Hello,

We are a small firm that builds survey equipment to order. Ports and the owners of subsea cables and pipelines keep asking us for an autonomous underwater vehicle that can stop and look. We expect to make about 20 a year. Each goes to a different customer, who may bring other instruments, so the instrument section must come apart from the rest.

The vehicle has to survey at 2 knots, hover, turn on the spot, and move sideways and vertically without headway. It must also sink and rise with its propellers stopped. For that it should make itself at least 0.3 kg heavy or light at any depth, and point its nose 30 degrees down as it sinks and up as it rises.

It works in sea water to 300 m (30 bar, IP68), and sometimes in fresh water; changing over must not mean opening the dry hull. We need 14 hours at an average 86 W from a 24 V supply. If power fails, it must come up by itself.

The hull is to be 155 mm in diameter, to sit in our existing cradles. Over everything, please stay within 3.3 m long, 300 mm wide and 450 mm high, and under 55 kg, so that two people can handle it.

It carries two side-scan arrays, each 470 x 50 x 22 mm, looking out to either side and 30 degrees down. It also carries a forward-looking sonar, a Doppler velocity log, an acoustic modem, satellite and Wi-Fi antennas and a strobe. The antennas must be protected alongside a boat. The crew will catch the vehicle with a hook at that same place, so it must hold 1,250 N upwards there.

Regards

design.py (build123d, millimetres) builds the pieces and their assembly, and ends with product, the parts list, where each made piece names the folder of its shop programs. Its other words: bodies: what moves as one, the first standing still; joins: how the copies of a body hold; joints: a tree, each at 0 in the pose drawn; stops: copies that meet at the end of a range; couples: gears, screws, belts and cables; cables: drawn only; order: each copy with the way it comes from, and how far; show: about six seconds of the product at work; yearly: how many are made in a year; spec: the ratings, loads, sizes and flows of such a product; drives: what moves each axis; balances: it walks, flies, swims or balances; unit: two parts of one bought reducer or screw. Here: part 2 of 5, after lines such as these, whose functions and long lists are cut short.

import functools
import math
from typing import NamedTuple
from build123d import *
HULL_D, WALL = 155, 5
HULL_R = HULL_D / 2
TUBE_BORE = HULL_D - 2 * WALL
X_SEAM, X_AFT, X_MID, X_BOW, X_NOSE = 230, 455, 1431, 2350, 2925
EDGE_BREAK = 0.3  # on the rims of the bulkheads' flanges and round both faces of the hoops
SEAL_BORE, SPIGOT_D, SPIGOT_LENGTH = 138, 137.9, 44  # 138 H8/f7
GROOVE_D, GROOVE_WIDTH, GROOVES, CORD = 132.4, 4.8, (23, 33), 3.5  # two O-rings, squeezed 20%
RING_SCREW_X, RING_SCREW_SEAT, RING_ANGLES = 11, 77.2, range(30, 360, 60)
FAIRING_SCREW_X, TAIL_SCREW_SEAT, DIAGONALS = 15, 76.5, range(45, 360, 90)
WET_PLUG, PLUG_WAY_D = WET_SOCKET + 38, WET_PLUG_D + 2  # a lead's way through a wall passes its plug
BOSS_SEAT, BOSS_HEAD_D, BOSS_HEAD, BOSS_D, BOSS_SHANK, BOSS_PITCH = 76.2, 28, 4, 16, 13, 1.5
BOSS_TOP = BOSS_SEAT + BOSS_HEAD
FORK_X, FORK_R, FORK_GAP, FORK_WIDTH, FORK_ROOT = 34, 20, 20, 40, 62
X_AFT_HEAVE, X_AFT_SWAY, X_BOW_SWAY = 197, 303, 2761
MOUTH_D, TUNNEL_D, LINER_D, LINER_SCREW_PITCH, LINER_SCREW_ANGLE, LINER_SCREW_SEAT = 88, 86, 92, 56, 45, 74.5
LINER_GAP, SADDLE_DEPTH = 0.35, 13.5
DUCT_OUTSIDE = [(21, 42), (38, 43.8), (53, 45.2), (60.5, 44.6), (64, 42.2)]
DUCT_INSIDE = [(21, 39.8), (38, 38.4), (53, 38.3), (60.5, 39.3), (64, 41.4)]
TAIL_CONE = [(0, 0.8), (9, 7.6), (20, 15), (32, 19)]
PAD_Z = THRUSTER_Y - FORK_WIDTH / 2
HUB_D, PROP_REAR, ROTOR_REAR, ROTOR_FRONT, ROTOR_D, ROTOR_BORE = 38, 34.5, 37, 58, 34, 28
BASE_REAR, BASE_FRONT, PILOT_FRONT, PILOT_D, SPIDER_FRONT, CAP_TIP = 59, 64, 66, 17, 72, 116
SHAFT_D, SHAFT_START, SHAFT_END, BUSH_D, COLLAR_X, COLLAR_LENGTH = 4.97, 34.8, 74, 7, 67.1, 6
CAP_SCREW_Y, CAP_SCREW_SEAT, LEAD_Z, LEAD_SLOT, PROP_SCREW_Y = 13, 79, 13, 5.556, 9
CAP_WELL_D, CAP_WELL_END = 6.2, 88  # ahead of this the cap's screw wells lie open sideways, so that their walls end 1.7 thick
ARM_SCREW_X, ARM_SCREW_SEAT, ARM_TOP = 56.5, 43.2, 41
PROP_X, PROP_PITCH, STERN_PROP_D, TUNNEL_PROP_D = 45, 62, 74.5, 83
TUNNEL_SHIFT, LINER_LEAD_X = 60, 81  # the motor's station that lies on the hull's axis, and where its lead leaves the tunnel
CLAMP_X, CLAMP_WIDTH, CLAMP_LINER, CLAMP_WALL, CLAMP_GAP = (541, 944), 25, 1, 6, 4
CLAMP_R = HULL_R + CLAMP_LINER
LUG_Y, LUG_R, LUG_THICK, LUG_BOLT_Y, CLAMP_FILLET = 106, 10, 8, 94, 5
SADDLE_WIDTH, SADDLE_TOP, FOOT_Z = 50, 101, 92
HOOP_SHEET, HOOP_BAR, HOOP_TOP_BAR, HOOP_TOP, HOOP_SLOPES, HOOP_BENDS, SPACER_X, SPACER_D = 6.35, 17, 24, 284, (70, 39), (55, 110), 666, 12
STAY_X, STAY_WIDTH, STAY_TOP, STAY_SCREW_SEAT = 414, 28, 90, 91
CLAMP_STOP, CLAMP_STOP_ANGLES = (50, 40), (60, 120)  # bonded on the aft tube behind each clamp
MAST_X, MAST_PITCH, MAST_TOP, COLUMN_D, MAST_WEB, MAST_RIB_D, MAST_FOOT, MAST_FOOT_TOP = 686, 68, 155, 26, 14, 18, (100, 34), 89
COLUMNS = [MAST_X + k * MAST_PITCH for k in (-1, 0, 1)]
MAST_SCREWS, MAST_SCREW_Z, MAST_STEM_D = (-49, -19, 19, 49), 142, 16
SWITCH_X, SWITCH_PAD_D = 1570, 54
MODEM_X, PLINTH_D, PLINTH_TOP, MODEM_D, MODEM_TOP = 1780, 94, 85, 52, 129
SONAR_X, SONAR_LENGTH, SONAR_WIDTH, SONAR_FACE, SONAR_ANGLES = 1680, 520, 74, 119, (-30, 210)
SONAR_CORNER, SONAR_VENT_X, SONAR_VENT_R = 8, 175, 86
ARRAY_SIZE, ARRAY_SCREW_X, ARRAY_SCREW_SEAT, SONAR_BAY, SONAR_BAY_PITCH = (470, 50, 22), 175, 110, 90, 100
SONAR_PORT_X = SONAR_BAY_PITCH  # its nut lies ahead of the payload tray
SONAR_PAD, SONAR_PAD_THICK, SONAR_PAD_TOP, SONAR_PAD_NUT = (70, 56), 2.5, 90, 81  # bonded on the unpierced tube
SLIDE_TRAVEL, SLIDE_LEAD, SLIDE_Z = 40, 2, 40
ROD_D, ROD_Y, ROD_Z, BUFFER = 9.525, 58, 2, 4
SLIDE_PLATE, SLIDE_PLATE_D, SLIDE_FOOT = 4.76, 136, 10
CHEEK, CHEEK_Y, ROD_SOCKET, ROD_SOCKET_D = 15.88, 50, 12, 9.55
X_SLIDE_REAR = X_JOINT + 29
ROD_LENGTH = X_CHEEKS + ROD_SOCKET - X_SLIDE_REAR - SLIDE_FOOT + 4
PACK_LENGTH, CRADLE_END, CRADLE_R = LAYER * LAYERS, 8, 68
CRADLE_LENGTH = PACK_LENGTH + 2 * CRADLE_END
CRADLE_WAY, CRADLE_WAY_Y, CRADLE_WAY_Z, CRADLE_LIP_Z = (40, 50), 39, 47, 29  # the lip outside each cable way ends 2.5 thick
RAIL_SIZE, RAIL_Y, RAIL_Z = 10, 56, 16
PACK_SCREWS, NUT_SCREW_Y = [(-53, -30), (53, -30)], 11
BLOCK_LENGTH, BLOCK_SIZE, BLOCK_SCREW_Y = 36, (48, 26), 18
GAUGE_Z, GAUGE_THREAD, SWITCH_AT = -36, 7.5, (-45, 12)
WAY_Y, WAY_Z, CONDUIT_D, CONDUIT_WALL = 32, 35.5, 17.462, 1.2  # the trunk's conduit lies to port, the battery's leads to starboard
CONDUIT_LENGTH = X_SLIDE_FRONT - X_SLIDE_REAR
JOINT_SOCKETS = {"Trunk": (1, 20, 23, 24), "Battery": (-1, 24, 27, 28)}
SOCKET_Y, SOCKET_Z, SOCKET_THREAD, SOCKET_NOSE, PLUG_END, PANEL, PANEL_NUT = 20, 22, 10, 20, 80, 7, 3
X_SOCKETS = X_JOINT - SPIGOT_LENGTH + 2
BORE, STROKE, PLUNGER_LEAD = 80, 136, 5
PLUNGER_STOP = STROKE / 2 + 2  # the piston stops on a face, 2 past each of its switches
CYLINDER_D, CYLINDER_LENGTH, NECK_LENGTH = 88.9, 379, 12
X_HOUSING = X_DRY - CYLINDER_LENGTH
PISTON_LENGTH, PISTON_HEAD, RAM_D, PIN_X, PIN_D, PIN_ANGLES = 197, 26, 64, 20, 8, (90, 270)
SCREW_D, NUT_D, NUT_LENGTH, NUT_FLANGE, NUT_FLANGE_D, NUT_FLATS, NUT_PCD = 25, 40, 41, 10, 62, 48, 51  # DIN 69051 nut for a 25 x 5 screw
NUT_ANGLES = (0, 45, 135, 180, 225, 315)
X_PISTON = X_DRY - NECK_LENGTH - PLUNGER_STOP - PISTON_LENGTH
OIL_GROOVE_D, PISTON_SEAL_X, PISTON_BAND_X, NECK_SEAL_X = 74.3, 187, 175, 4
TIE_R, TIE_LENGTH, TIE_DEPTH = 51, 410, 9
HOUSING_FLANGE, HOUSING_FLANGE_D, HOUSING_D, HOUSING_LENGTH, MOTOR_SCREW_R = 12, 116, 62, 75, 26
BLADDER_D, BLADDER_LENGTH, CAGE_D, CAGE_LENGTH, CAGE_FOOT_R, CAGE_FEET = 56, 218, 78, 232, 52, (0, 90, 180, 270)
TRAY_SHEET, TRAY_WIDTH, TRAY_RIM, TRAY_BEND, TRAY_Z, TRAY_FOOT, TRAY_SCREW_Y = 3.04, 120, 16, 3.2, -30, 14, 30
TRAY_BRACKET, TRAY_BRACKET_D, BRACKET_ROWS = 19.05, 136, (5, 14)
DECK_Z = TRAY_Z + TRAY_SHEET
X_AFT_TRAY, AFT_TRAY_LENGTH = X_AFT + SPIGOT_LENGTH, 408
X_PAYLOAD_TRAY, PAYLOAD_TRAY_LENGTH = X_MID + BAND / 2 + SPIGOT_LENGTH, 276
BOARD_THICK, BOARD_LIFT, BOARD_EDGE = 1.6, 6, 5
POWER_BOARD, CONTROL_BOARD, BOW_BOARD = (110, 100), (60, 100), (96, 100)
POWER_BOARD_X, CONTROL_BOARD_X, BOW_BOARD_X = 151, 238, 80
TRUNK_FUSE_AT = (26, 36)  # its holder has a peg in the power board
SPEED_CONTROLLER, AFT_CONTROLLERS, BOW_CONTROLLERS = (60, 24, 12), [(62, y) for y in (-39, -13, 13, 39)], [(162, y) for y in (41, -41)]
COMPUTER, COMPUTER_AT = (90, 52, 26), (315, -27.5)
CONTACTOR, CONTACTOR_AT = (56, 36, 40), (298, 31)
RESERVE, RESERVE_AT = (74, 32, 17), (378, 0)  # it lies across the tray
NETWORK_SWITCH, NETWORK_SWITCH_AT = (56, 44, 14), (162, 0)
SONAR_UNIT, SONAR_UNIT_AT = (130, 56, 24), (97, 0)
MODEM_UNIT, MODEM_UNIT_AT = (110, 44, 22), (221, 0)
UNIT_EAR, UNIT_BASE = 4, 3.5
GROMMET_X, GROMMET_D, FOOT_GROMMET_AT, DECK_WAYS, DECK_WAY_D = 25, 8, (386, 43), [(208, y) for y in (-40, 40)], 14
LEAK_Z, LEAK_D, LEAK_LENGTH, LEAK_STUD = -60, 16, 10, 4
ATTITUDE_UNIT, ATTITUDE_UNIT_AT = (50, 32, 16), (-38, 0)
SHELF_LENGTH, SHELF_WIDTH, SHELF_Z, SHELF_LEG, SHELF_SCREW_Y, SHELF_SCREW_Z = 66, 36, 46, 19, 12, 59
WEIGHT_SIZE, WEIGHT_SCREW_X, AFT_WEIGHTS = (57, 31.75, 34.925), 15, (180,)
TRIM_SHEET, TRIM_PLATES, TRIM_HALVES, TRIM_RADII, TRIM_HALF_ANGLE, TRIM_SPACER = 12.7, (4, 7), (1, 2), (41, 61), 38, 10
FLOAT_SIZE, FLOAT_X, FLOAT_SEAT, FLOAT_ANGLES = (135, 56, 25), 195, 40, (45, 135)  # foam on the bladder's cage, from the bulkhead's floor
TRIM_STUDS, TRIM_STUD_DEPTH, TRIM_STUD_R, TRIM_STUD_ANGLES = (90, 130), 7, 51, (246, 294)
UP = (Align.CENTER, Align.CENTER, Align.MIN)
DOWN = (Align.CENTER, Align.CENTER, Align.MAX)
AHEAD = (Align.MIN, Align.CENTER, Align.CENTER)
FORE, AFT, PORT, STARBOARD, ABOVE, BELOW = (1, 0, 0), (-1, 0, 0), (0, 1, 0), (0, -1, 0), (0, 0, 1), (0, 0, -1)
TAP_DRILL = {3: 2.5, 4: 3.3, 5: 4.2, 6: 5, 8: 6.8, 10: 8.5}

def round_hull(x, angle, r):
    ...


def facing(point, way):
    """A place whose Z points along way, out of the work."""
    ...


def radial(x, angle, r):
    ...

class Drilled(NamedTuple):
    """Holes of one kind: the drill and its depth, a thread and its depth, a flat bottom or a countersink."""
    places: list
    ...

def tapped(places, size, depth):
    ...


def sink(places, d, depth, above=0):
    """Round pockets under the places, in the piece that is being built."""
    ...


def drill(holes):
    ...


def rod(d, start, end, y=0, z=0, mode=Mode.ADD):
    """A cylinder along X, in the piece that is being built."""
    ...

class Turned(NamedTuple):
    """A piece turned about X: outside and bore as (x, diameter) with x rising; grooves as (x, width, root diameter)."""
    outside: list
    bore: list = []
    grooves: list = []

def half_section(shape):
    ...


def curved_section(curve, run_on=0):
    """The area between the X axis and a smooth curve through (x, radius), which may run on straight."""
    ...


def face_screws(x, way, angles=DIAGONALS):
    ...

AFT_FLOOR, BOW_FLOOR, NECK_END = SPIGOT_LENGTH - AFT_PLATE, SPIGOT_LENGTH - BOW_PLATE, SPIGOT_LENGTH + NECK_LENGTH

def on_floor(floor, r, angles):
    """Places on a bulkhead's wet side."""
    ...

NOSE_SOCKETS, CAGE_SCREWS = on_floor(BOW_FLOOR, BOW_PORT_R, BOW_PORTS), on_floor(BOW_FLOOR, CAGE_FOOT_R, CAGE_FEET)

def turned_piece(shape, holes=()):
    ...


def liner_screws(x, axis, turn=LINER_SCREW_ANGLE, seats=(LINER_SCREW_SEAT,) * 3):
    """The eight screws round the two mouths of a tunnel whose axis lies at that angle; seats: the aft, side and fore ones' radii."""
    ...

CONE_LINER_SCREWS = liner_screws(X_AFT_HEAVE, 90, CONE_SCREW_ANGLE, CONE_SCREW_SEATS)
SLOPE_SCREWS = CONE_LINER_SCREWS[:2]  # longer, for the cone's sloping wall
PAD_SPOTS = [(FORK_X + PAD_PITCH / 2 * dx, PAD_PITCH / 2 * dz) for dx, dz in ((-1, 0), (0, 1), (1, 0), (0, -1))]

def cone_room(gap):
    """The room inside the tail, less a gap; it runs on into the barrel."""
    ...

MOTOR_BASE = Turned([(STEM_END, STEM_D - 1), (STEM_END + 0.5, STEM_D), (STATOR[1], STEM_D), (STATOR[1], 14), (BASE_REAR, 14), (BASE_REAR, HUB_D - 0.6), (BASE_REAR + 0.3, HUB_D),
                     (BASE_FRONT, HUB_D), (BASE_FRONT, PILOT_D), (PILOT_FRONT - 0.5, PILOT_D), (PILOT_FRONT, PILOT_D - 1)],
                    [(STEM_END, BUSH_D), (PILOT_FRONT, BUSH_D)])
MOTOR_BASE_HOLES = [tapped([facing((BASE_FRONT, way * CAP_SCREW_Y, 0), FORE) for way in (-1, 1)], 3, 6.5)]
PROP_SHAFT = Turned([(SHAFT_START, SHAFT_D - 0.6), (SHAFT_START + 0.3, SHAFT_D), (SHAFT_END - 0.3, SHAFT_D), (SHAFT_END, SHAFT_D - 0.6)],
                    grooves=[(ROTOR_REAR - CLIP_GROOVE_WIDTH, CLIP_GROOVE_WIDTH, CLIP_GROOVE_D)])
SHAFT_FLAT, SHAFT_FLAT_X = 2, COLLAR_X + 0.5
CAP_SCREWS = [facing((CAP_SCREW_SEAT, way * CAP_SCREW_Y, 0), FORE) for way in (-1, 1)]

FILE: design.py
PROP_SCREWS = [facing((PROP_REAR, way * PROP_SCREW_Y, 0), AFT) for way in (-1, 1)]
ARM_SCREWS = [radial(ARM_SCREW_X, angle, ARM_SCREW_SEAT) for angle in range(0, 360, 90)]
PAD_INSERTS = [facing((x, y, PAD_Z), ABOVE) for x, y in PAD_SPOTS]
SADDLES = [(LINER_SCREW_PITCH, turn) for turn in (0, 180)] + [(LINER_SCREW_PITCH - 5, turn) for turn in (90, 270)]
HEAVE = Rot(-90, 0, 0)
IN_TUNNEL = Rot(0, 0, 90) * Pos(-TUNNEL_SHIFT, 0, 0)  # the motor in a tunnel that runs along Y


def lead_slot(start, end, to_z):
    """An open slot for a motor's lead, from its place to that height, in the piece that is being built."""
    with BuildSketch(Plane.YZ.offset(start)) as slot:
        with Locations((0, (LEAD_Z + to_z) / 2)):
            SlotCenterToCenter(abs(to_z - LEAD_Z), LEAD_SLOT, rotation=90)
    extrude(slot.sketch, end - start, mode=Mode.SUBTRACT)


def make_motor_base():
    with BuildPart() as base:
        revolve(half_section(MOTOR_BASE), Axis.X)
        lead_slot(BASE_REAR, BASE_FRONT, HUB_D)
        drill(MOTOR_BASE_HOLES)
    return base.part


def make_propeller_shaft():
    with BuildPart() as shaft:
        revolve(half_section(PROP_SHAFT), Axis.X)
        with Locations((SHAFT_FLAT_X, 0, SHAFT_FLAT + 1)):
            Box(10, 10, 2, align=AHEAD, mode=Mode.SUBTRACT)
    return shaft.part


@functools.cache
def cap_body(grow):
    with BuildPart() as body:
        r = HUB_D / 2 + grow
        revolve(curved_section([(SPIDER_FRONT - grow, r), (88, r - 1.2), (104, r - 7.5), (CAP_TIP + grow, 1.5 + grow)]), Axis.X)
    return body.part


def make_motor_cap():
    with BuildPart() as cap:
        add(cap_body(0))
        rod(14, SPIDER_FRONT, SHAFT_END + 12, mode=Mode.SUBTRACT)
        sink(CAP_SCREWS, CAP_WELL_D, 0, above=30)
        with Locations(*[(CAP_WELL_END, way * (CAP_SCREW_Y + CAP_WELL_D / 2), 0) for way in (-1, 1)]):
            Box(CAP_TIP - CAP_WELL_END, CAP_WELL_D, CAP_WELL_D, align=AHEAD, mode=Mode.SUBTRACT)
        sink(CAP_SCREWS, 3.4, 8)
        with Locations((SPIDER_FRONT, 0, LEAD_Z + 7)):
            Box(50, 6, 20, align=AHEAD, mode=Mode.SUBTRACT)
    return cap.part


def motor_seat():
    """The ring that a motor is screwed to, in the piece that is being built."""
    rod(HUB_D, BASE_FRONT, SPIDER_FRONT)
    rod(PILOT_D + 0.4, BASE_FRONT, SPIDER_FRONT, mode=Mode.SUBTRACT)
    sink(CAP_SCREWS, 3.4, 20)


def fin(angle, rows):
    """A round-edged strut along a ray, through rows of (radius, middle x, chord, thickness)."""
    with BuildPart() as strut:
        for r, x, chord, thick in rows:
            with BuildSketch(Plane(radial(x, angle, r))):
                SlotOverall(chord, thick)
        loft(ruled=True)
    return strut.part


def make_duct_spider():
    with BuildPart() as spider:
        add([fin(angle, [(17.5, 68, 7.6, 4), (21, 68, 7.6, 4), (33.5, ARM_SCREW_X, 7.6, 4)]) for angle in range(0, 360, 90)])
        with Locations(*[radial(ARM_SCREW_X, angle, ARM_TOP) for angle in range(0, 360, 90)]):
            Box(8, 6, 8.5, align=DOWN)
        sink(ARM_SCREWS, 1.7, 10.2)
        motor_seat()
        lead_slot(BASE_FRONT, SPIDER_FRONT, 0)  # the plug goes through the pilot's bore, and its lead is then laid aside
    return spider.part


def make_duct():
    with BuildPart() as duct:
        revolve(curved_section(DUCT_OUTSIDE), Axis.X)
        with BuildSketch(Plane.XY.offset(PAD_Z)):
            with Locations((FORK_X + 4, 0)):
                SlotCenterToCenter(8, 25.4)
        extrude(amount=-8)
        revolve(curved_section(DUCT_INSIDE), Axis.X, mode=Mode.SUBTRACT)
        revolve(curved_section(TAIL_CONE), Axis.X)
        add([fin(angle, [(14, 27, 9.4, 2.6), (40.8, 27, 9.4, 2.2)]) for angle in DIAGONALS])
        rod(25, 29, TAIL_CONE[-1][0], mode=Mode.SUBTRACT)
        with Locations(*[radial(ARM_SCREW_X + 4, angle, ARM_TOP + 0.2) for angle in range(0, 360, 90)]):
            Box(16, 6.4, 8, align=DOWN, mode=Mode.SUBTRACT)
        sink(ARM_SCREWS, 4.8, 0, above=5)
        sink(ARM_SCREWS, 2.5, 4)
        sink(PAD_INSERTS, 4, 5)
    return duct.part


def propeller(diameter, hand, chords):
    """Three blades of constant pitch on a cup that slips over the rotor."""
    with BuildPart() as blade:
        for r, chord, thick in zip((14, 23, 31, diameter / 2 + 0.5), chords, (3.2, 2.6, 2, 1.6)):
            with BuildSketch(Plane((PROP_X, 0, r), x_dir=FORE, z_dir=ABOVE)):
                SlotOverall(chord, thick, rotation=hand * math.degrees(math.atan2(2 * math.pi * r, PROP_PITCH)))
        loft()
        rod(diameter, PROP_REAR, ROTOR_FRONT, mode=Mode.INTERSECT)
    with BuildPart() as prop:
        rod(HUB_D, PROP_REAR, ROTOR_FRONT)
        chamfer(prop.edges().filter_by(GeomType.CIRCLE).sort_by(Axis.X)[0], 1)
        with Locations(*[Rot(turn, 0, 0) for turn in (0, 120, 240)]):
            add(blade.part)
        rod(ROTOR_D + 0.4, ROTOR_REAR, ROTOR_FRONT, mode=Mode.SUBTRACT)
        rod(9, PROP_REAR, ROTOR_REAR, mode=Mode.SUBTRACT)
        sink(PROP_SCREWS, 3.4, 3)
    return prop.part


def make_right_propeller():
    return propeller(STERN_PROP_D, -1, (20, 28, 31, 22))


def make_left_propeller():
    return propeller(STERN_PROP_D, 1, (20, 28, 31, 22))


def make_tunnel_propeller():
    return propeller(TUNNEL_PROP_D, -1, (20, 27, 32, 32))


def liner(place, room, under_saddle, screws, long_screws=()):
    """A tunnel with its motor seat. Its ends and screw saddles follow the room that it slides into."""
    with BuildPart() as seat:
        add([fin(angle, [(17.5, 68, 7.6, 4), (TUNNEL_D / 2 + 1, 68, 7.6, 4)]) for angle in DIAGONALS])
        motor_seat()
        lead_slot(BASE_FRONT, SPIDER_FRONT, HUB_D)
    across = Plane(place * facing((0, 0, 0), PORT))
    with BuildPart() as tunnel:
        with BuildSketch(across):
            for length, turn in SADDLES:
                with Locations(Rot(0, 0, turn) * Pos(length / 2, 0)):
                    SlotCenterToCenter(length, 13)
        extrude(amount=HULL_R, both=True)
        add(under_saddle, mode=Mode.SUBTRACT)
        with Locations(across.location):
            Cylinder(HULL_R, 60, mode=Mode.SUBTRACT)
            Cylinder(LINER_D / 2, HULL_D)
        add(room, mode=Mode.INTERSECT)
        with Locations(across.location):
            Cylinder(TUNNEL_D / 2, HULL_D, mode=Mode.SUBTRACT)
        add(place * IN_TUNNEL * seat.part)
        sink([place * IN_TUNNEL * radial(LINER_LEAD_X + 5, 90, LINER_D / 2 + 1)], PLUG_WAY_D, 7)
        for screw in screws:
            sink([screw], 2.7, 13.6 if screw in long_screws else 10.2)
    return tunnel.part


def barrel_room(gap):
    with BuildPart() as room:
        rod(TUBE_BORE - 2 * gap, -80, 80)
    return room.part


def make_tunnel_liner():
    return liner(Location(), barrel_room(LINER_GAP), barrel_room(SADDLE_DEPTH), liner_screws(0, 0))


def make_cone_liner():
    return liner(Pos(X_AFT_HEAVE, 0, 0) * HEAVE, cone_room(LINER_GAP), cone_room(SADDLE_DEPTH), CONE_LINER_SCREWS, SLOPE_SCREWS)


# ================================================================ frame, mast and payload
LUG_TOP = CLAMP_GAP / 2 + LUG_THICK
LUG_BOLTS = [facing((0, side * LUG_BOLT_Y, LUG_TOP), ABOVE) for side in (-1, 1)]
UPPER_CLAMP_HOLES = [Drilled(LUG_BOLTS, 5.5, LUG_THICK + 1), tapped([facing((0, side * SADDLE_WIDTH / 2, FOOT_Z), (0, side, 0)) for side in (-1, 1)], 5, 12)]
LOWER_CLAMP_HOLES = [Drilled(LUG_BOLTS, 5.5, LUG_THICK + 1)]
HOOP_SPACER = Turned([(0, SPACER_D - 1), (0.5, SPACER_D), (SADDLE_WIDTH - 0.5, SPACER_D), (SADDLE_WIDTH, SPACER_D - 1)])
HOOP_SPACER_HOLES = [tapped([facing((0, 0, 0), AFT), facing((SADDLE_WIDTH, 0, 0), FORE)], 5, 12)]
HOOP_HOLES = [(CLAMP_X[0], FOOT_Z), (CLAMP_X[1], FOOT_Z), (SPACER_X, HOOP_TOP)]


def clamp_outline(saddle):
    with BuildSketch(Plane.YZ) as outline:
        Circle(CLAMP_R + CLAMP_WALL)
        Rectangle(2 * LUG_Y, 2 * LUG_TOP)
        if saddle:
            Rectangle(SADDLE_WIDTH, SADDLE_TOP, align=(Align.CENTER, Align.MIN))
            fillet(outline.vertices().group_by(Axis.Y)[-1], 2)
        roots = [v for v in outline.vertices() if abs(math.hypot(v.X, v.Y) - CLAMP_R - CLAMP_WALL) < 0.01 and v.Y > 1]
        fillet(roots, CLAMP_FILLET)
        Circle(CLAMP_R, mode=Mode.SUBTRACT)
        with Locations((0, CLAMP_GAP / 2)):
            Rectangle(3 * LUG_Y, LUG_Y, align=(Align.CENTER, Align.MAX), mode=Mode.SUBTRACT)
    return outline.sketch


def clamp_half(saddle, holes):
    with BuildPart() as clamp:
        extrude(clamp_outline(saddle), CLAMP_WIDTH / 2, both=True)
        fillet(clamp.edges().filter_by(Axis.Z).filter_by(lambda e: abs(e.center().Y) > LUG_Y - 1), LUG_R)
        drill(holes)
    return clamp.part


def make_upper_clamp():
    return clamp_half(True, UPPER_CLAMP_HOLES)


def make_lower_clamp():
    return clamp_half(False, LOWER_CLAMP_HOLES)


LINER_ARC = 174


def make_clamp_liner():
    with BuildPart() as strip:
        with BuildSketch(Plane.XZ):
            with Locations((0, HULL_R)):
                Rectangle(CLAMP_WIDTH, CLAMP_LINER, align=(Align.CENTER, Align.MIN))
        revolve(axis=Axis.X, revolution_arc=LINER_ARC)
    return strip.part


def hoop_blank():
    """The bar deepens evenly from its round feet to its top, where the hook pulls."""
    rise, low, high = HOOP_TOP - FOOT_Z, HOOP_BAR / 2, HOOP_TOP_BAR / 2
    tips, sides, bends = [], {1: [], -1: []}, []
    for way, (x, z), slope, bend in zip((1, -1), HOOP_HOLES, map(math.radians, HOOP_SLOPES), HOOP_BENDS):
        foot, knee = Vector(x, z), Vector(x + way * rise / math.tan(slope), HOOP_TOP)
        lean = math.pi / 2 + math.asin((high - low) * math.sin(slope) / rise)
        tips.append(foot - Vector(way * math.cos(slope), math.sin(slope)) * low)
        for side in (1, -1):  # over and under the bar
            out = Vector(way * math.cos(slope + side * lean), math.sin(slope + side * lean))
            corner = knee + (out + Vector(0, side)) * (high / (1 + side * out.Y))
            sides[side] += [foot + out * low, corner][::way]
            bends.append((corner, bend + side * high))
    with BuildSketch(Plane.XZ) as blank:
        with BuildLine():
            for line in sides.values():
                Polyline(*line)
            for end, tip in zip((0, -1), tips):
                ThreePointArc(sides[1][end], tip, sides[-1][end])
        make_face()
        for corner, radius in bends:
            fillet(blank.vertices().sort_by_distance(corner)[0], radius)
        with Locations(*HOOP_HOLES):
            Circle(2.75, mode=Mode.SUBTRACT)
    return blank.sketch


def make_hoop():
    with BuildPart() as hoop:
        extrude(hoop_blank(), HOOP_SHEET, dir=STARBOARD)
        chamfer([edge for face in hoop.faces().filter_by(Axis.Y) for edge in face.outer_wire().edges()], EDGE_BREAK)
    return hoop.part


def make_hoop_spacer():
    return turned_piece(HOOP_SPACER, HOOP_SPACER_HOLES)


def make_clamp_stop():
    """Keeps a clamp from sliding aft. A pull of 1250 N along the hull puts 0.3 MPa on the bonds of a pair."""
    length, width = CLAMP_STOP
    with BuildPart() as stop:
        with BuildSketch():
            with Locations((-length / 2, 0)):
                RectangleRounded(length, width, 3)
        extrude(amount=HULL_D)
        rod(2 * (CLAMP_R + CLAMP_WALL), -HULL_D, HULL_D, mode=Mode.INTERSECT)
        rod(HULL_D + 0.1, -HULL_D, HULL_D, mode=Mode.SUBTRACT)
    return stop.part


STAY_SCREW = radial(X_AFT + RING_SCREW_X, 90, STAY_SCREW_SEAT)


def make_clamp_stay():
    """Fairs the aft clamp's saddle, and backs it beside the stops."""
    end = CLAMP_X[0] - CLAMP_WIDTH / 2
    with BuildPart() as stay:
        with BuildSketch(Plane.XZ):
            with BuildLine():
                TangentArc((X_AFT + 5, STAY_TOP), (STAY_X, HULL_R + 1.5), tangent=AFT)
                Polyline((STAY_X, HULL_R + 1.5), (STAY_X, 70), (end, 70), (end, STAY_TOP), (X_AFT + 5, STAY_TOP))
            make_face()
        extrude(amount=STAY_WIDTH / 2, both=True)
        fillet(stay.edges().filter_by(lambda e: e.center().Z > HULL_R + 3 and abs(e.center().Y) > 1 and e.length > 30), 5)
        rod(HULL_D, STAY_X - 1, end + 1, mode=Mode.SUBTRACT)
        with Locations(STAY_SCREW):
            Cylinder(5, 4, align=DOWN)
        sink([STAY_SCREW], 4.5, 15)
    return stay.part


MAST_SCREW_PLACES = [facing((MAST_X + x, 3 - MAST_WEB / 2, MAST_SCREW_Z), STARBOARD) for x in MAST_SCREWS]
MAST_NUT_PLACES = [facing((MAST_X + x, MAST_WEB / 2 - 4, MAST_SCREW_Z), PORT) for x in MAST_SCREWS]


def make_mast():
    with BuildPart() as mast:
        with BuildSketch(Plane((MAST_X, 0, MAST_FOOT_TOP))):
            Ellipse(*MAST_FOOT)
        extrude(amount=-25)
        fillet(mast.edges().group_by(Axis.Z)[-1], 4)
        with BuildSketch(Plane((MAST_X, 0, MAST_FOOT_TOP))) as plan:
            Rectangle(2 * MAST_PITCH, MAST_WEB)
            with GridLocations(MAST_PITCH, 0, 3, 1):
                Circle(COLUMN_D / 2)
            with GridLocations(MAST_PITCH, 0, 2, 1):
                Circle(MAST_RIB_D / 2)
            fillet(plan.vertices().filter_by(lambda v: abs(v.Y) > 1), 5)
        extrude(amount=MAST_TOP - MAST_FOOT_TOP)
        fillet(mast.edges().filter_by(lambda e: abs(e.center().Z - MAST_FOOT_TOP) < 0.01 and abs(e.center().Y) < COLUMN_D and abs(e.center().X - MAST_X) < MAST_PITCH + 14), 4.5)
        rod(HULL_D + 0.1, COLUMNS[0] - 40, COLUMNS[-1] + 40, mode=Mode.SUBTRACT)
        sink([radial(x, 90, MAST_TOP) for x in COLUMNS], MAST_STEM_D + 0.4, 90)
        sink([radial(x, 90, BOSS_TOP + 0.5) for x in COLUMNS], BOSS_HEAD_D + 1, 10)
        with Locations((MAST_X, 0, MAST_TOP)):  # the slit that four screws draw shut on the stems
            Box(2 * MAST_PITCH, 1, 40, align=DOWN, mode=Mode.SUBTRACT)
        sink(MAST_SCREW_PLACES, 6.2, 0, above=8)
        sink(MAST_SCREW_PLACES, 3.4, MAST_WEB)
        with BuildSketch(*[Plane(place) for place in MAST_NUT_PLACES]):
            RegularPolygon(2.9, 6, major_radius=False)
        extrude(amount=8, mode=Mode.SUBTRACT)
    return mast.part


def plinth(d, top, skirt=0):
    """A flat seat round a hull boss; its skirt is bonded to the tube."""
    with BuildPart() as seat:
        with Locations((0, 0, top)):
            Cylinder(d / 2, 40, align=DOWN)
        chamfer(seat.edges().sort_by(Axis.Z)[-1], 1)
        if skirt:
            with BuildPart(mode=Mode.ADD):
                Cylinder(d / 2 + skirt, HULL_D, align=UP)
                rod(HULL_D + 5, -d, d, mode=Mode.INTERSECT)
        rod(HULL_D + 0.1, -d, d, mode=Mode.SUBTRACT)
        sink([radial(0, 90, top)], BOSS_HEAD_D + 1, 20)
    return seat.part


def make_modem_plinth():
    return plinth(PLINTH_D, PLINTH_TOP, 6)


def make_switch_pad():
    return plinth(SWITCH_PAD_D, BOSS_TOP - 0.3)


ARRAY_FLOOR = SONAR_FACE - ARRAY_SIZE[2]

def make_sonar_carrier():
    with BuildPart() as carrier:
        with BuildSketch(Plane.XY.offset(SONAR_FACE)):
            RectangleRounded(SONAR_LENGTH, SONAR_WIDTH, SONAR_CORNER)
        extrude(amount=-56)
        chamfer(carrier.edges().group_by(Axis.Z)[-1], 3)
        with BuildSketch(Plane.XY.offset(ARRAY_FLOOR)):
            RectangleRounded(ARRAY_SIZE[0] + 1, ARRAY_SIZE[1] + 1, 5.5)
        extrude(amount=30, mode=Mode.SUBTRACT)
        with BuildSketch(Plane.XY.offset(ARRAY_FLOOR - 4)):  # flooded bays between ribs
            with GridLocations(SONAR_BAY_PITCH, 0, 5, 1):
                RectangleRounded(SONAR_BAY, SONAR_WIDTH - 10, 6)
        extrude(amount=-40, mode=Mode.SUBTRACT)
        with BuildSketch(Plane.XY.offset(BOSS_TOP + 1)):
            RectangleRounded(SONAR_LENGTH - 10, SONAR_WIDTH - 8, SONAR_CORNER - 4)
        extrude(amount=-30, mode=Mode.SUBTRACT)
        rod(HULL_D + 0.4, -SONAR_LENGTH, SONAR_LENGTH, mode=Mode.SUBTRACT)
        with Locations(*[(way * ARRAY_SCREW_X, 0, ARRAY_FLOOR - 1) for way in (-1, 1)]):
            Cylinder(10, ARRAY_FLOOR - 1 - SONAR_PAD_TOP, align=DOWN)
        sink([radial(way * ARRAY_SCREW_X, 90, ARRAY_FLOOR) for way in (-1, 1)], 5.5, 10)
        sink([radial(x, 90, ARRAY_FLOOR) for x in (-SONAR_PORT_X, 0)], 22, 6)
        with BuildSketch(Plane((SONAR_PORT_X, 0, ARRAY_FLOOR))):  # for the array's plug and lead
            SlotOverall(50, 22)
        extrude(amount=-6, mode=Mode.SUBTRACT)
        sink([facing((way * SONAR_VENT_X, side * SONAR_WIDTH / 2, SONAR_VENT_R), (0, side, 0)) for way in (-1, 1) for side in (-1, 1)], 6, 7)
        sink([facing((SONAR_LENGTH / 2, side * 26, HULL_R), FORE) for side in (-1, 1)], 4, 6)  # vent and drain
    return carrier.part


def make_sonar_pad():
    """Holds an array's screw in a captive nut. A knock of 1 kN puts 1.2 MPa on its bond, and a harder one leaves the hull tight"""
    with BuildPart() as pad:
        with BuildSketch():
            RectangleRounded(*SONAR_PAD, 8)
        extrude(amount=HULL_D)
        rod(HULL_D + 2 * SONAR_PAD_THICK, -SONAR_BAY, SONAR_BAY, mode=Mode.INTERSECT)
        with Locations((0, 0, SONAR_PAD_TOP)):
            Cone(20, 11, SONAR_PAD_TOP - TUBE_BORE / 2, align=DOWN)
        rod(HULL_D + 0.1, -SONAR_BAY, SONAR_BAY, mode=Mode.SUBTRACT)
        hexagon(NUTS[5][0] + 0.4, TUBE_BORE / 2, SONAR_PAD_NUT + NUTS[5][1], Mode.SUBTRACT)
        sink([Pos(0, 0, SONAR_PAD_TOP)], 5.5, 6)
    return pad.part


# ================================================================ battery slide
ROD_SPOTS = [(side * ROD_Y, ROD_Z) for side in (-1, 1)]
GUIDE_ROD = Turned([(0, ROD_D - 1), (0.5, ROD_D), (ROD_LENGTH - 0.5, ROD_D), (ROD_LENGTH, ROD_D - 1)])
GUIDE_ROD_HOLES = [tapped([facing((0, 0, 0), AFT), facing((ROD_LENGTH, 0, 0), FORE)], 4, 10)]
SLIDE_PLATE_CUTS = [(WAY_Y, WAY_Z, CONDUIT_D + 0.5), (0, 0, 44)]
SLIDE_PLATE_HOLES = [Drilled([facing((SLIDE_PLATE, y, z), FORE) for y, z in ROD_SPOTS], 4.5, SLIDE_PLATE + 1, countersink=9.2),
                     Drilled(face_screws(SLIDE_PLATE, FORE), 4.5, SLIDE_PLATE + 1),
                     *[Drilled([facing((SLIDE_PLATE, y, z), FORE)], d, SLIDE_PLATE + 1) for y, z, d in ((0, SLIDE_Z, 15), (-WAY_Y, WAY_Z, 14), (0, GAUGE_Z, 10.4))],
                     tapped([facing((SLIDE_PLATE, side * BLOCK_SCREW_Y, SLIDE_Z), FORE) for side in (-1, 1)], 4, SLIDE_PLATE + 2),
                     tapped([facing((SLIDE_PLATE, *SWITCH_AT), FORE)], 5, SLIDE_PLATE + 2), tapped([facing((SLIDE_PLATE, 0, LEAK_Z), FORE)], 4, SLIDE_PLATE + 2)]
CHEEK_FACE = SLIDE_PLATE - CHEEK
BLOCK_SEAT_D, BLOCK_SEAT, BLOCK_BORE, SET_SCREW_X = 19, 12, 16, (18, 29)
SLIDE_BLOCK_HOLES = [Drilled([facing((x, 0, BLOCK_SIZE[1] / 2), ABOVE) for x in SET_SCREW_X], 5, 7)]
SLIDE_COUPLING = Turned([(BLOCK_SEAT, 9.5), (BLOCK_SEAT + 1.5, 9.5), (BLOCK_SEAT + 1.5, 14), (BLOCK_LENGTH - 2.5, 14), (BLOCK_LENGTH - 2, 13)], [(BLOCK_SEAT, 6), (BLOCK_LENGTH - 2, 6)])
SLIDE_COUPLING_HOLES = [Drilled([radial(x, 90, 7) for x in SET_SCREW_X], TAP_DRILL[3], 7.5, 3, 6)]
CRADLE_HALF = CRADLE_LENGTH / 2
PACK_SCREW_PLACES = [facing((way * (CRADLE_HALF - 4.2), y, z), (way, 0, 0)) for way in (-1, 1) for y, z in PACK_SCREWS]
NUT_SCREW_PLACES = [facing((CRADLE_HALF - 3.2, side * NUT_SCREW_Y, SLIDE_Z), FORE) for side in (-1, 1)]
BUSH_PLACES = [facing((way * CRADLE_HALF, y, z), (way, 0, 0)) for way in (-1, 1) for y, z in ROD_SPOTS]
MAGNET_PLACES = [facing((way * CRADLE_HALF, *SWITCH_AT), (way, 0, 0)) for way in (-1, 1)]
FOOT_SCREW_PLACES = [facing((0, y, z), AFT) for y, z in ROD_SPOTS]
FOOT_D, FOOT_FLOOR, FOOT_PILOT, FOOT_TIP, FOOT_CONE, FOOT_WALL = SEAL_BORE - 0.6, SLIDE_FOOT - 4, -8, -18, 8, 3
FOOT_CUP = Turned([(FOOT_TIP, FOOT_D - 2 * FOOT_CONE), (FOOT_PILOT, FOOT_D), (SLIDE_FOOT - 3, FOOT_D), (SLIDE_FOOT, FOOT_D - 6)],
                  [(FOOT_TIP, FOOT_D - 2 * (FOOT_CONE + FOOT_WALL)), (FOOT_PILOT + 1, FOOT_D - 2 * FOOT_WALL), (FOOT_FLOOR - 1, FOOT_D - 2 * FOOT_WALL),
                   (FOOT_FLOOR, FOOT_D - 2 * FOOT_WALL - 2), (FOOT_FLOOR, 0), (SLIDE_FOOT, 0)])
FOOT_LEAK_PROBE, ROD_BUSH_D, ROD_BUSH_FLANGE_D = facing((SLIDE_FOOT, 0, LEAK_Z), FORE), 11.9, 14
PANEL_X, PANEL_SIZE = X_SOCKETS - X_SLIDE_REAR, (80, 36)


def make_guide_rod():
    return turned_piece(GUIDE_ROD, GUIDE_ROD_HOLES)


def make_conduit():
    """Keeps the trunk cable off the moving battery."""
    with BuildPart() as conduit:
        rod(CONDUIT_D, 0, CONDUIT_LENGTH)
        rod(CONDUIT_D - 2 * CONDUIT_WALL, 0, CONDUIT_LENGTH, mode=Mode.SUBTRACT)
    return conduit.part


def slide_plate_blank():
    with BuildSketch(Plane.YZ) as blank:
        Circle(SLIDE_PLATE_D / 2)
        for y, z, d in SLIDE_PLATE_CUTS:
            with Locations((y, z)):
                Circle(d / 2, mode=Mode.SUBTRACT)
    return blank.sketch


def make_slide_plate():
    with BuildPart() as plate:
        extrude(Pos(CHEEK_FACE, 0, 0) * slide_plate_blank(), CHEEK)
        Box(2 * CHEEK, 2 * CHEEK_Y, HULL_D, align=(Align.MAX, Align.CENTER, Align.CENTER), mode=Mode.SUBTRACT)
        sink([facing((CHEEK_FACE, y, z), AFT) for y, z in ROD_SPOTS], ROD_SOCKET_D, ROD_SOCKET)
        with Locations(*[facing((CHEEK_FACE, y, z), AFT) for y, z in ROD_SPOTS]):
            Cone(ROD_SOCKET_D / 2 - 0.5, ROD_SOCKET_D / 2 + 0.5, 1, align=DOWN, mode=Mode.SUBTRACT)
        drill(SLIDE_PLATE_HOLES)
    return plate.part


def make_slide_foot():
    """Carries the rods' aft ends. Its cone lifts their sag of 3 into the spigot ring, and its tower holds the sockets in that ring's mouth."""
    low = SOCKET_Z - PANEL_SIZE[1] / 2
    with BuildPart() as foot:
        revolve(half_section(FOOT_CUP), Axis.X)
        with BuildSketch(Plane.YZ.offset(PANEL_X)):
            with Locations((0, SOCKET_Z)):
                RectangleRounded(*PANEL_SIZE, 10)
        extrude(amount=PANEL)
        with BuildSketch(Plane.YZ.offset(PANEL_X)):
            with Locations((0, low)):
                Rectangle(60, FOOT_WALL, align=(Align.CENTER, Align.MIN))
                Rectangle(FOOT_WALL, PANEL_SIZE[1], align=(Align.CENTER, Align.MIN))
        extrude(amount=FOOT_FLOOR - PANEL_X)
        with Locations((FOOT_PILOT, 0, low)):
            Box(FOOT_FLOOR - FOOT_PILOT, FOOT_WALL, FOOT_D / 2 - low - 2, align=(Align.MIN, Align.CENTER, Align.MIN))
        for side, d, _, flats in JOINT_SOCKETS.values():
            rod(d + 0.4, PANEL_X, PANEL_X + PANEL, side * SOCKET_Y, SOCKET_Z, mode=Mode.SUBTRACT)
            with BuildSketch(Plane.YZ.offset(PANEL_X + PANEL)):
                with Locations((side * SOCKET_Y, SOCKET_Z)):
                    RegularPolygon(flats / 2 + 0.2, 6, major_radius=False)
            extrude(amount=-PANEL_NUT, mode=Mode.SUBTRACT)
        for y, z in ROD_SPOTS:
            rod(18, 0, SLIDE_FOOT - 3, y, z)
            rod(ROD_D + 0.3, FOOT_FLOOR, SLIDE_FOOT, y, z, mode=Mode.SUBTRACT)
        sink(FOOT_SCREW_PLACES, 9.2, 0, above=-FOOT_TIP)
        drill([Drilled(FOOT_SCREW_PLACES, 4.5, SLIDE_FOOT, countersink=9.2)])
        for side in (-1, 1):
            rod(CONDUIT_D + 6, 0, SLIDE_FOOT, side * WAY_Y, WAY_Z)
            rod(CONDUIT_D + 0.3, 0, SLIDE_FOOT, side * WAY_Y, WAY_Z, mode=Mode.SUBTRACT)
        rod(12, 2, SLIDE_FOOT, *SWITCH_AT)
        rod(6, 2, SLIDE_FOOT, *SWITCH_AT, mode=Mode.SUBTRACT)
        rod(40, 0, SLIDE_FOOT, 0, -27, mode=Mode.SUBTRACT)
        rod(12, 0, SLIDE_FOOT, 0, LEAK_Z)
        sink([FOOT_LEAK_PROBE], 5, 8)
    return foot.part


def make_battery_cradle():
    """Two ends on two rails. It is open below: unplugged, and with its four screws out, the pack comes down between the rods."""
    inner = PACK_LENGTH / 2 + 0.1
    with BuildPart() as cradle:
        rod(2 * CRADLE_R, -CRADLE_HALF, CRADLE_HALF)
        Box(2 * inner, HULL_D, HULL_D, mode=Mode.SUBTRACT)
        with Locations(*[(0, side * RAIL_Y, RAIL_Z) for side in (-1, 1)]):
            Box(2 * inner, RAIL_SIZE, RAIL_SIZE)
        with BuildSketch(Plane.YZ):
            for side in (-1, 1):  # ways for the cables that pass
                with Locations((side * CRADLE_WAY_Y, CRADLE_WAY_Z)):
                    RectangleRounded(*CRADLE_WAY, 6)
                with Locations((side * CRADLE_R, CRADLE_LIP_Z)):
                    Rectangle(*CRADLE_WAY, align=(Align.CENTER, Align.MIN))
            with Locations((0, LEAK_Z - 4)):  # and for the leak probes with their leads
                RectangleRounded(LEAK_D + 6, 2 * LEAK_D + 6, 6)
        extrude(amount=CRADLE_HALF, both=True, mode=Mode.SUBTRACT)
        for y, z in ROD_SPOTS:
            rod(ROD_BUSH_D + 0.5, -CRADLE_HALF, CRADLE_HALF, y, z, mode=Mode.SUBTRACT)  # the bushes are bonded in while they sit on the rods
        sink(BUSH_PLACES, ROD_BUSH_FLANGE_D + 0.6, 1)
        rod(14.3, inner, CRADLE_HALF, 0, SLIDE_Z, mode=Mode.SUBTRACT)
        rod(3.3, inner, CRADLE_HALF, 0, GAUGE_Z, mode=Mode.SUBTRACT)
        sink(MAGNET_PLACES, 6.2, 3)
        sink(PACK_SCREW_PLACES, 7.6, 0, above=5)
        sink(PACK_SCREW_PLACES, 4.5, 5)
        sink(NUT_SCREW_PLACES, 6.2, 0, above=5)
        sink(NUT_SCREW_PLACES, 3.4, 6)
    return cradle.part


def make_slide_block():
    with BuildPart() as block:
        with BuildSketch(Plane.YZ):
            SlotOverall(*BLOCK_SIZE)
            with GridLocations(2 * BLOCK_SCREW_Y, 0, 2, 1):
                Circle(2.25, mode=Mode.SUBTRACT)
            Circle(BLOCK_BORE / 2, mode=Mode.SUBTRACT)
        extrude(amount=BLOCK_LENGTH)
        rod(BLOCK_SEAT_D, 0, BLOCK_SEAT, mode=Mode.SUBTRACT)
        drill(SLIDE_BLOCK_HOLES)
    return block.part


def make_slide_coupling():
    return turned_piece(SLIDE_COUPLING, SLIDE_COUPLING_HOLES)


# ================================================================ buoyancy unit
SHOE_LENGTH, SHOE_WIDTH, SHOE_HEIGHT, PIN_SEAT, PIN_SHOULDER = 15.875, 12.7, 15.2, RAM_D / 2 - 0.5, 16
SHOE_HOLES = [Drilled([facing((0, 0, SHOE_HEIGHT), ABOVE)], PIN_D + 0.1, SHOE_HEIGHT + 1)]
SLOT_X, SLOT_TRAVEL, SLOT_WIDTH, CLOCK_X = X_PISTON + PIN_X - X_HOUSING, 2 * PLUNGER_STOP + 16, SHOE_WIDTH + 0.2, 21
OIL_CYLINDER = Turned([(0, CYLINDER_D), (CYLINDER_LENGTH, CYLINDER_D)], [(0, BORE + 2), (2.5, BORE), (CYLINDER_LENGTH - 2.5, BORE), (CYLINDER_LENGTH, BORE + 2)])
CLOCK_SEAT, CLOCK_SEAT_D, CLOCK_HOLE = CYLINDER_D / 2 - 0.45, 10, 5.3
HEAD_X, HEAD_D, BAND_ROOT, BAND_WIDTH = PISTON_LENGTH - PISTON_HEAD, BORE - 0.4, 76, 8
NUT_DEPTH, RAM_BORE, RAM_DEPTH, RAM_WAIST_X, RAM_WAIST_D = NUT_LENGTH + 1, 38, 185, 45, 48
STOP_COLLAR, STOP_COLLAR_D = 8, 74  # at the aft stop it lands on the bearing housing, with 21 MPa at the drive's peak
PISTON = Turned([(0, STOP_COLLAR_D - 1), (0.5, STOP_COLLAR_D), (HEAD_X, STOP_COLLAR_D), (HEAD_X, HEAD_D - 1), (HEAD_X + 0.5, HEAD_D), (PISTON_LENGTH - 1, HEAD_D), (PISTON_LENGTH, HEAD_D - 1)],
                [(0, NUT_D + 1), (0.5, NUT_D), (NUT_DEPTH, NUT_D), (NUT_DEPTH, RAM_BORE), (RAM_DEPTH, RAM_BORE), (RAM_DEPTH, 0), (PISTON_LENGTH, 0)],
                [(STOP_COLLAR, HEAD_X - 2 - STOP_COLLAR, RAM_D), (RAM_WAIST_X, HEAD_X - 2 - RAM_WAIST_X, RAM_WAIST_D),
                 (PISTON_BAND_X, BAND_WIDTH, BAND_ROOT), (PISTON_SEAL_X, GROOVE_WIDTH, OIL_GROOVE_D)])
GUIDE_PINS = [radial(PIN_X, angle, PIN_SEAT) for angle in PIN_ANGLES]  # opposed, so that the nut's torque puts no side force on it
PISTON_HOLES = [tapped([facing(round_hull(0, angle, NUT_PCD / 2), AFT) for angle in NUT_ANGLES], 6, 12),
                Drilled([radial(PIN_X, angle, RAM_D / 2) for angle in PIN_ANGLES], 10, RAM_D / 2 - PIN_SEAT, flat=True), tapped(GUIDE_PINS, 6, 14)]
# The screw's fixed end: a two-way bearing 20 x 52 x 28 between the housing's shoulder and a circlip DIN 472, drawn tight by a lock nut M20 x 1.
JOURNAL_D, BEARING_D, BEARING_AFT, BEARING_FORE, SHOULDER_BORE, LOCK_NUT, DRIVE_D = 20, 52, -22, 6, 43, 10, 12
CIRCLIP_GROOVE_D, CIRCLIP_GROOVE, CIRCLIP_THICK, NUT_ROOM_X = 55, 2.15, 2, 13
HOUSING_SPIGOT, NUT_ROOM_D, SCREW_SHOULDER = X_PISTON - PLUNGER_STOP - X_HOUSING, NUT_FLANGE_D + 2, BEARING_FORE + 5
BACKING_RING = Turned([(BEARING_FORE, 29.4), (BEARING_FORE + 0.3, 30), (SCREW_SHOULDER - 0.3, 30), (SCREW_SHOULDER, 29.4)], [(BEARING_FORE, JOURNAL_D), (SCREW_SHOULDER, JOURNAL_D)])
BEARING_HOUSING = Turned([(-HOUSING_LENGTH, HOUSING_D - 1), (0.5 - HOUSING_LENGTH, HOUSING_D), (-HOUSING_FLANGE, HOUSING_D), (-HOUSING_FLANGE, HOUSING_FLANGE_D - 1), (0.5 - HOUSING_FLANGE, HOUSING_FLANGE_D),
                          (0, HOUSING_FLANGE_D), (0, BORE - 0.1), (HOUSING_SPIGOT - 0.5, BORE - 0.1), (HOUSING_SPIGOT, BORE - 1.1)],
                         [(-HOUSING_LENGTH, SHOULDER_BORE + 1), (0.5 - HOUSING_LENGTH, SHOULDER_BORE), (BEARING_AFT, SHOULDER_BORE), (BEARING_AFT, BEARING_D),
                          (NUT_ROOM_X - 0.3, BEARING_D), (NUT_ROOM_X, BEARING_D + 0.6), (NUT_ROOM_X, NUT_ROOM_D), (HOUSING_SPIGOT - 0.5, NUT_ROOM_D), (HOUSING_SPIGOT, NUT_ROOM_D + 1)])
KEY_SCREW_X, KEY_LENGTH, DRIVE_END = (-44, -63), 14, -52.5
BEARING_HOUSING_HOLES = [Drilled([facing(round_hull(0, angle, TIE_R), FORE) for angle in DIAGONALS], 6.6, HOUSING_FLANGE + 1),
                         tapped([facing(round_hull(-HOUSING_LENGTH, angle, MOTOR_SCREW_R), AFT) for angle in DIAGONALS], 4, 10),
                         Drilled([radial(x, 90, HOUSING_D / 2) for x in KEY_SCREW_X], 6, 11), tapped([radial(CLOCK_X, 90, BORE / 2)], 5, 10)]
SLEEVE_AFT, SLEEVE_FORE, KEY, KEYWAY_TOP = 3 - HOUSING_LENGTH, BEARING_AFT - LOCK_NUT - 4, 4, 7.8
PLUNGER_COUPLING = Turned([(SLEEVE_AFT, 24), (SLEEVE_AFT + 0.5, 25), (SLEEVE_FORE - 0.5, 25), (SLEEVE_FORE, 24)], [(SLEEVE_AFT, DRIVE_D), (SLEEVE_FORE, DRIVE_D)])
PLUNGER_COUPLING_HOLES = [Drilled([radial(x, 90, 12.5) for x in KEY_SCREW_X], TAP_DRILL[4], 10, 4, 8.5)]
CAGE_SCREW_SEATS = [place * Pos(0, 0, 4) for place in CAGE_SCREWS]


def make_oil_cylinder():
    with BuildPart() as cylinder:
        revolve(half_section(OIL_CYLINDER), Axis.X)
        sink([radial(CLOCK_X, 90, CLOCK_SEAT)], CLOCK_SEAT_D, 0, above=1)
        sink([radial(CLOCK_X, 90, CLOCK_SEAT)], CLOCK_HOLE, 6)  # for the screw that leads the motor's torque back to its housing
        with BuildSketch(Plane((SLOT_X, 0, 0))):  # the shoes' two slots keep the piston from turning
            SlotCenterToCenter(SLOT_TRAVEL, SLOT_WIDTH)
        extrude(amount=CYLINDER_D, both=True, mode=Mode.SUBTRACT)
    return cylinder.part


def make_piston():
    return turned_piece(PISTON, PISTON_HOLES)


def make_guide_shoe():
    with BuildPart() as shoe:
        Box(SHOE_LENGTH, SHOE_WIDTH, SHOE_HEIGHT, align=UP)
        drill(SHOE_HOLES)
    return shoe.part


def make_backing_ring():
    """Spreads the thrust from the ball screw's grooved shoulder over the bearing's inner ring."""
    return turned_piece(BACKING_RING)


def make_bearing_housing():
    with BuildPart() as housing:
        revolve(half_section(BEARING_HOUSING), Axis.X)
        rod(CIRCLIP_GROOVE_D, BEARING_FORE, BEARING_FORE + CIRCLIP_GROOVE, mode=Mode.SUBTRACT)
        drill(BEARING_HOUSING_HOLES)
    return housing.part


def make_plunger_coupling():
    with BuildPart() as sleeve:
        revolve(half_section(PLUNGER_COUPLING), Axis.X)
        with Locations((SLEEVE_AFT, KEYWAY_TOP / 2, 0)):
            Box(SLEEVE_FORE - SLEEVE_AFT, KEYWAY_TOP, KEY, align=AHEAD, mode=Mode.SUBTRACT)
        drill(PLUNGER_COUPLING_HOLES)
    return sleeve.part


def make_bladder_cage():
    """In the bow bulkhead's own frame: it stands out on the wet side."""
    tip = BOW_FLOOR - CAGE_LENGTH
    with BuildPart() as cage:
        with BuildSketch(Plane.YZ.offset(BOW_FLOOR)):
            for angle in CAGE_FEET:
                with Locations(Rot(0, 0, 180 - angle) * Pos(CAGE_FOOT_R - 8, 0)):
                    SlotCenterToCenter(16, 10)
        extrude(amount=-4)
        rod(CAGE_D, tip, BOW_FLOOR)
        fillet(cage.edges().sort_by(Axis.X)[0], 8)
        rod(CAGE_D - 5, tip + 6, BOW_FLOOR, mode=Mode.SUBTRACT)
        rod(CAGE_D - 30, tip, tip + 6, mode=Mode.SUBTRACT)
        with BuildSketch(*[Plane(radial(BOW_FLOOR - x, angle, 30)) for x in (66, 164) for angle in range(0, 360, 45) if angle not in FLOAT_ANGLES]):
            SlotOverall(86, 15)
        extrude(amount=20, mode=Mode.SUBTRACT)
        with Locations(*[radial(BOW_FLOOR - 175, angle, FLOAT_SEAT) for angle in FLOAT_ANGLES]):
            Box(90, 20, FLOAT_SEAT - CAGE_D / 2 + 2.4, align=DOWN)
        sink(CAGE_SCREW_SEATS, 4.5, 5)
    return cage.part


# ================================================================ trays and boards
def ear_spots(size, at):
    return [(at[0] + way * (size[0] / 2 - UNIT_EAR), at[1]) for way in (-1, 1)]


def board_spots(size, x=0):
    return [(x + i * (size[0] / 2 - BOARD_EDGE), j * (size[1] / 2 - BOARD_EDGE)) for i in (-1, 1) for j in (-1, 1)]


def foot_spots(*stations):
    return [(x, side * TRAY_SCREW_Y) for x in stations for side in (-1, 1)]


def weight_spots(stations):
    return [(x + way * WEIGHT_SCREW_X, 0) for x in stations for way in (-1, 1)]


AFT_UNITS = [(SPEED_CONTROLLER, at) for at in AFT_CONTROLLERS] + [(COMPUTER, COMPUTER_AT), (CONTACTOR, CONTACTOR_AT)]
PAYLOAD_UNITS = [(SPEED_CONTROLLER, at) for at in BOW_CONTROLLERS] + [(NETWORK_SWITCH, NETWORK_SWITCH_AT)]
HUNG_UNITS = [(SONAR_UNIT, SONAR_UNIT_AT), (MODEM_UNIT, MODEM_UNIT_AT)]
AFT_EARS, PAYLOAD_EARS, HUNG_EARS = [[spot for unit in units for spot in ear_spots(*unit)] for units in (AFT_UNITS, PAYLOAD_UNITS, HUNG_UNITS)]
RESERVE_EARS = [(x, y) for y, x in ear_spots(RESERVE, RESERVE_AT[::-1])]
AFT_BOARD_SPOTS, BOW_BOARD_SPOTS = board_spots(POWER_BOARD, POWER_BOARD_X) + board_spots(CONTROL_BOARD, CONTROL_BOARD_X), board_spots(BOW_BOARD, BOW_BOARD_X)
BRACKET_SPOTS, FOOT_SPOTS = foot_spots(*BRACKET_ROWS), foot_spots(AFT_TRAY_LENGTH - TRAY_FOOT / 2)
TRAY_CUTS = [(*spot, 4.5) for spot in BRACKET_SPOTS] + [(GROMMET_X, 0, GROMMET_D)]
AFT_TRAY_CUTS = TRAY_CUTS + [(*FOOT_GROMMET_AT, GROMMET_D)] + [(*spot, 4) for spot in FOOT_SPOTS] + [(*spot, 5.5) for spot in weight_spots(AFT_WEIGHTS)]
PAYLOAD_TRAY_CUTS = TRAY_CUTS + [(*spot, DECK_WAY_D) for spot in DECK_WAYS]


def deck_threads(spots, z=DECK_Z):
    return [tapped([facing((x, y, z), ABOVE) for x, y in spots], 3, TRAY_SHEET + 1.5)]


AFT_TRAY_HOLES, PAYLOAD_TRAY_HOLES = deck_threads(AFT_EARS + RESERVE_EARS + AFT_BOARD_SPOTS), deck_threads(PAYLOAD_EARS + HUNG_EARS + BOW_BOARD_SPOTS)
TRIM_WEIGHT_HOLES = [tapped([facing((way * WEIGHT_SCREW_X, 0, WEIGHT_SIZE[2] / 2), ABOVE) for way in (-1, 1)], 5, 12)]


def tray(length, cuts, holes):
    with BuildPart() as channel:
        with BuildSketch(Plane.YZ.shift_origin((0, 0, TRAY_Z))):
            RectangleRounded(TRAY_WIDTH, 4 * TRAY_RIM, TRAY_BEND + TRAY_SHEET, align=(Align.CENTER, Align.MIN))
            with Locations((0, 2 * TRAY_RIM)):
                RectangleRounded(TRAY_WIDTH - 2 * TRAY_SHEET, 4 * TRAY_RIM - 2 * TRAY_SHEET, TRAY_BEND, mode=Mode.SUBTRACT)
            Rectangle(TRAY_WIDTH + 1, 2 * TRAY_RIM, mode=Mode.INTERSECT)
        extrude(amount=length)
        for x, y, d in cuts:
            sink([facing((x, y, DECK_Z), ABOVE)], d, TRAY_SHEET)
        drill(holes)
    return channel.part


def make_aft_tray():
    return tray(AFT_TRAY_LENGTH, AFT_TRAY_CUTS, AFT_TRAY_HOLES)


def make_payload_tray():
    return tray(PAYLOAD_TRAY_LENGTH, PAYLOAD_TRAY_CUTS, PAYLOAD_TRAY_HOLES)


TRAY_MOUNTS, LEAK_PROBE = face_screws(TRAY_BRACKET, FORE, (225, 315)), facing((TRAY_BRACKET, 0, LEAK_Z), FORE)
TRAY_BRACKET_HOLES = [Drilled(TRAY_MOUNTS, 4.5, TRAY_BRACKET + 1), tapped([LEAK_PROBE], 4, LEAK_STUD + 2),
                      tapped([facing((x, y, TRAY_Z), ABOVE) for x, y in BRACKET_SPOTS], 4, 9)]


def under_tray(d, top=TRAY_Z):
    with BuildSketch(Plane.YZ) as segment:
        Circle(d / 2)
        with Locations((0, top)):
            Rectangle(d, d, align=(Align.CENTER, Align.MIN), mode=Mode.SUBTRACT)
        with Locations((0, top)):
            Rectangle(TRAY_WIDTH - 10, d, align=(Align.CENTER, Align.MAX), mode=Mode.INTERSECT)
    return segment.sketch


def make_tray_bracket():
    """Holds a tray stiff on its closure, and leads its heat to that closure and so to the sea."""
    with BuildPart() as bracket:
        extrude(under_tray(TRAY_BRACKET_D), TRAY_BRACKET)
        drill(TRAY_BRACKET_HOLES)
    return bracket.part


TRAY_FOOT_PROBE = facing((0, 0, LEAK_Z), AFT)


def make_tray_foot():
    """Steadies the aft tray's fore end in the end ring."""
    with BuildPart() as foot:
        rod(FOOT_D, 0, TRAY_FOOT)
        chamfer(foot.edges().sort_by(Axis.X)[-1], 3)
        with Locations((0, 0, TRAY_Z)):
            Box(4 * TRAY_FOOT, HULL_D, HULL_D, align=UP, mode=Mode.SUBTRACT)
            Box(4 * TRAY_FOOT, 40, 42, mode=Mode.SUBTRACT)
        sink([TRAY_FOOT_PROBE], 5, 8)
        sink([facing((x, y, TRAY_Z), ABOVE) for x, y in foot_spots(TRAY_FOOT / 2)], 2.7, 12)
    return foot.part


SHELF_TOP, SHELF_EARS = SHELF_Z + TRAY_SHEET, ear_spots(ATTITUDE_UNIT, ATTITUDE_UNIT_AT)
SHELF_SCREWS = [facing((-TRAY_SHEET, side * SHELF_SCREW_Y, SHELF_SCREW_Z), AFT) for side in (-1, 1)]
SHELF_HOLES = deck_threads(SHELF_EARS, SHELF_TOP) + [Drilled(SHELF_SCREWS, 4.5, TRAY_SHEET + 1)]


def make_compass_shelf():
    corner = (Align.MAX, Align.MIN)
    with BuildPart() as shelf:
        with BuildSketch(Plane.XZ.shift_origin((0, 0, SHELF_Z))):
            RectangleRounded(2 * SHELF_LENGTH, 2 * SHELF_LEG, TRAY_BEND + TRAY_SHEET, align=corner)
            with Locations((-TRAY_SHEET, TRAY_SHEET)):
                RectangleRounded(2 * SHELF_LENGTH, 2 * SHELF_LEG, TRAY_BEND, align=corner, mode=Mode.SUBTRACT)
            Rectangle(SHELF_LENGTH, SHELF_LEG, align=corner, mode=Mode.INTERSECT)
        extrude(amount=SHELF_WIDTH / 2, both=True)
        drill(SHELF_HOLES)
    return shelf.part


def make_trim_weight():
    with BuildPart() as weight:
        Box(*WEIGHT_SIZE)
        drill(TRIM_WEIGHT_HOLES)
    return weight.part


TRIM_PLATE_HOLES = [Drilled(on_floor(0, TRIM_STUD_R, TRIM_STUD_ANGLES), 5.5, TRIM_SHEET + 1)]


def trim_plate_blank():
    inner, outer = TRIM_RADII
    with BuildSketch(Plane.YZ) as blank:
        Circle(outer)
        Circle(inner, mode=Mode.SUBTRACT)
        Polygon((0, 0), *[tuple(round_hull(0, 270 + turn, 2 * outer))[1:] for turn in (TRIM_HALF_ANGLE, 0, -TRIM_HALF_ANGLE)], align=None, mode=Mode.INTERSECT)
        fillet(blank.vertices(), 3)
    return blank.sketch


def trim_plate(sheet):
    with BuildPart() as plate:
        extrude(trim_plate_blank(), sheet, dir=FORE)
        drill(TRIM_PLATE_HOLES)
    return plate.part


def make_trim_plate():
    return trim_plate(TRIM_SHEET)


def make_half_trim_plate():
    return trim_plate(TRIM_SHEET / 2)


def bare_board(size, *pegs):
    with BuildPart() as board:
        with BuildSketch():
            Rectangle(*size)
            with Locations(*board_spots(size)):
                Circle(1.6, mode=Mode.SUBTRACT)
            for peg in pegs:
                with Locations(peg):
                    Circle(1.2, mode=Mode.SUBTRACT)
        extrude(amount=BOARD_THICK)
    return board.part


def make_power_board():
    return bare_board(POWER_BOARD, TRUNK_FUSE_AT)


def make_control_board():
    return bare_board(CONTROL_BOARD)


def make_bow_board():
    return bare_board(BOW_BOARD)


# ================================================================ standard parts
CAP_HEADS = {3: (5.5, 2.5), 4: (7, 3), 5: (8.5, 4), 6: (10, 5)}  # ISO 4762: head, key
BUTTON_HEADS = {3: (5.7, 1.65, 2), 4: (7.6, 2.2, 2.5), 5: (9.5, 2.75, 3)}  # ISO 7380: head, height, key
NUTS = {3: (5.5, 2.4), 5: (8, 4.7), 6: (10, 5.2)}  # ISO 4032: across flats, height
THIN_NUTS = {5: (8, 2.5), 6: (10, 3), 10: (14, 2.5), BOSS_D: (22, 5), **{d: (flats, PANEL_NUT) for _, d, _, flats in JOINT_SOCKETS.values()}}  # lock and panel nuts


def hexagon(across, start, end, mode=Mode.ADD):
    with BuildSketch(Plane.XY.offset(start)) as flats:
        RegularPolygon(across / 2, 6, major_radius=False)
    extrude(flats.sketch, end - start, mode=mode)


def stack(*rows, bore=0):
    """A stepped round part along Z, from rows of (diameter, from, to)."""
    with BuildPart() as part:
        for d, start, end in rows:
            with Locations((0, 0, start)):
                Cylinder(d / 2, end - start, align=UP)
        if bore:
            Cylinder(bore / 2, 1000, mode=Mode.SUBTRACT)
    return part.part


def cap_screw(d, length):
    with BuildPart() as screw:
        add(stack((d, -length, 0), (CAP_HEADS[d][0], 0, d)))
        hexagon(CAP_HEADS[d][1], 0.45 * d, d, Mode.SUBTRACT)
    return screw.part
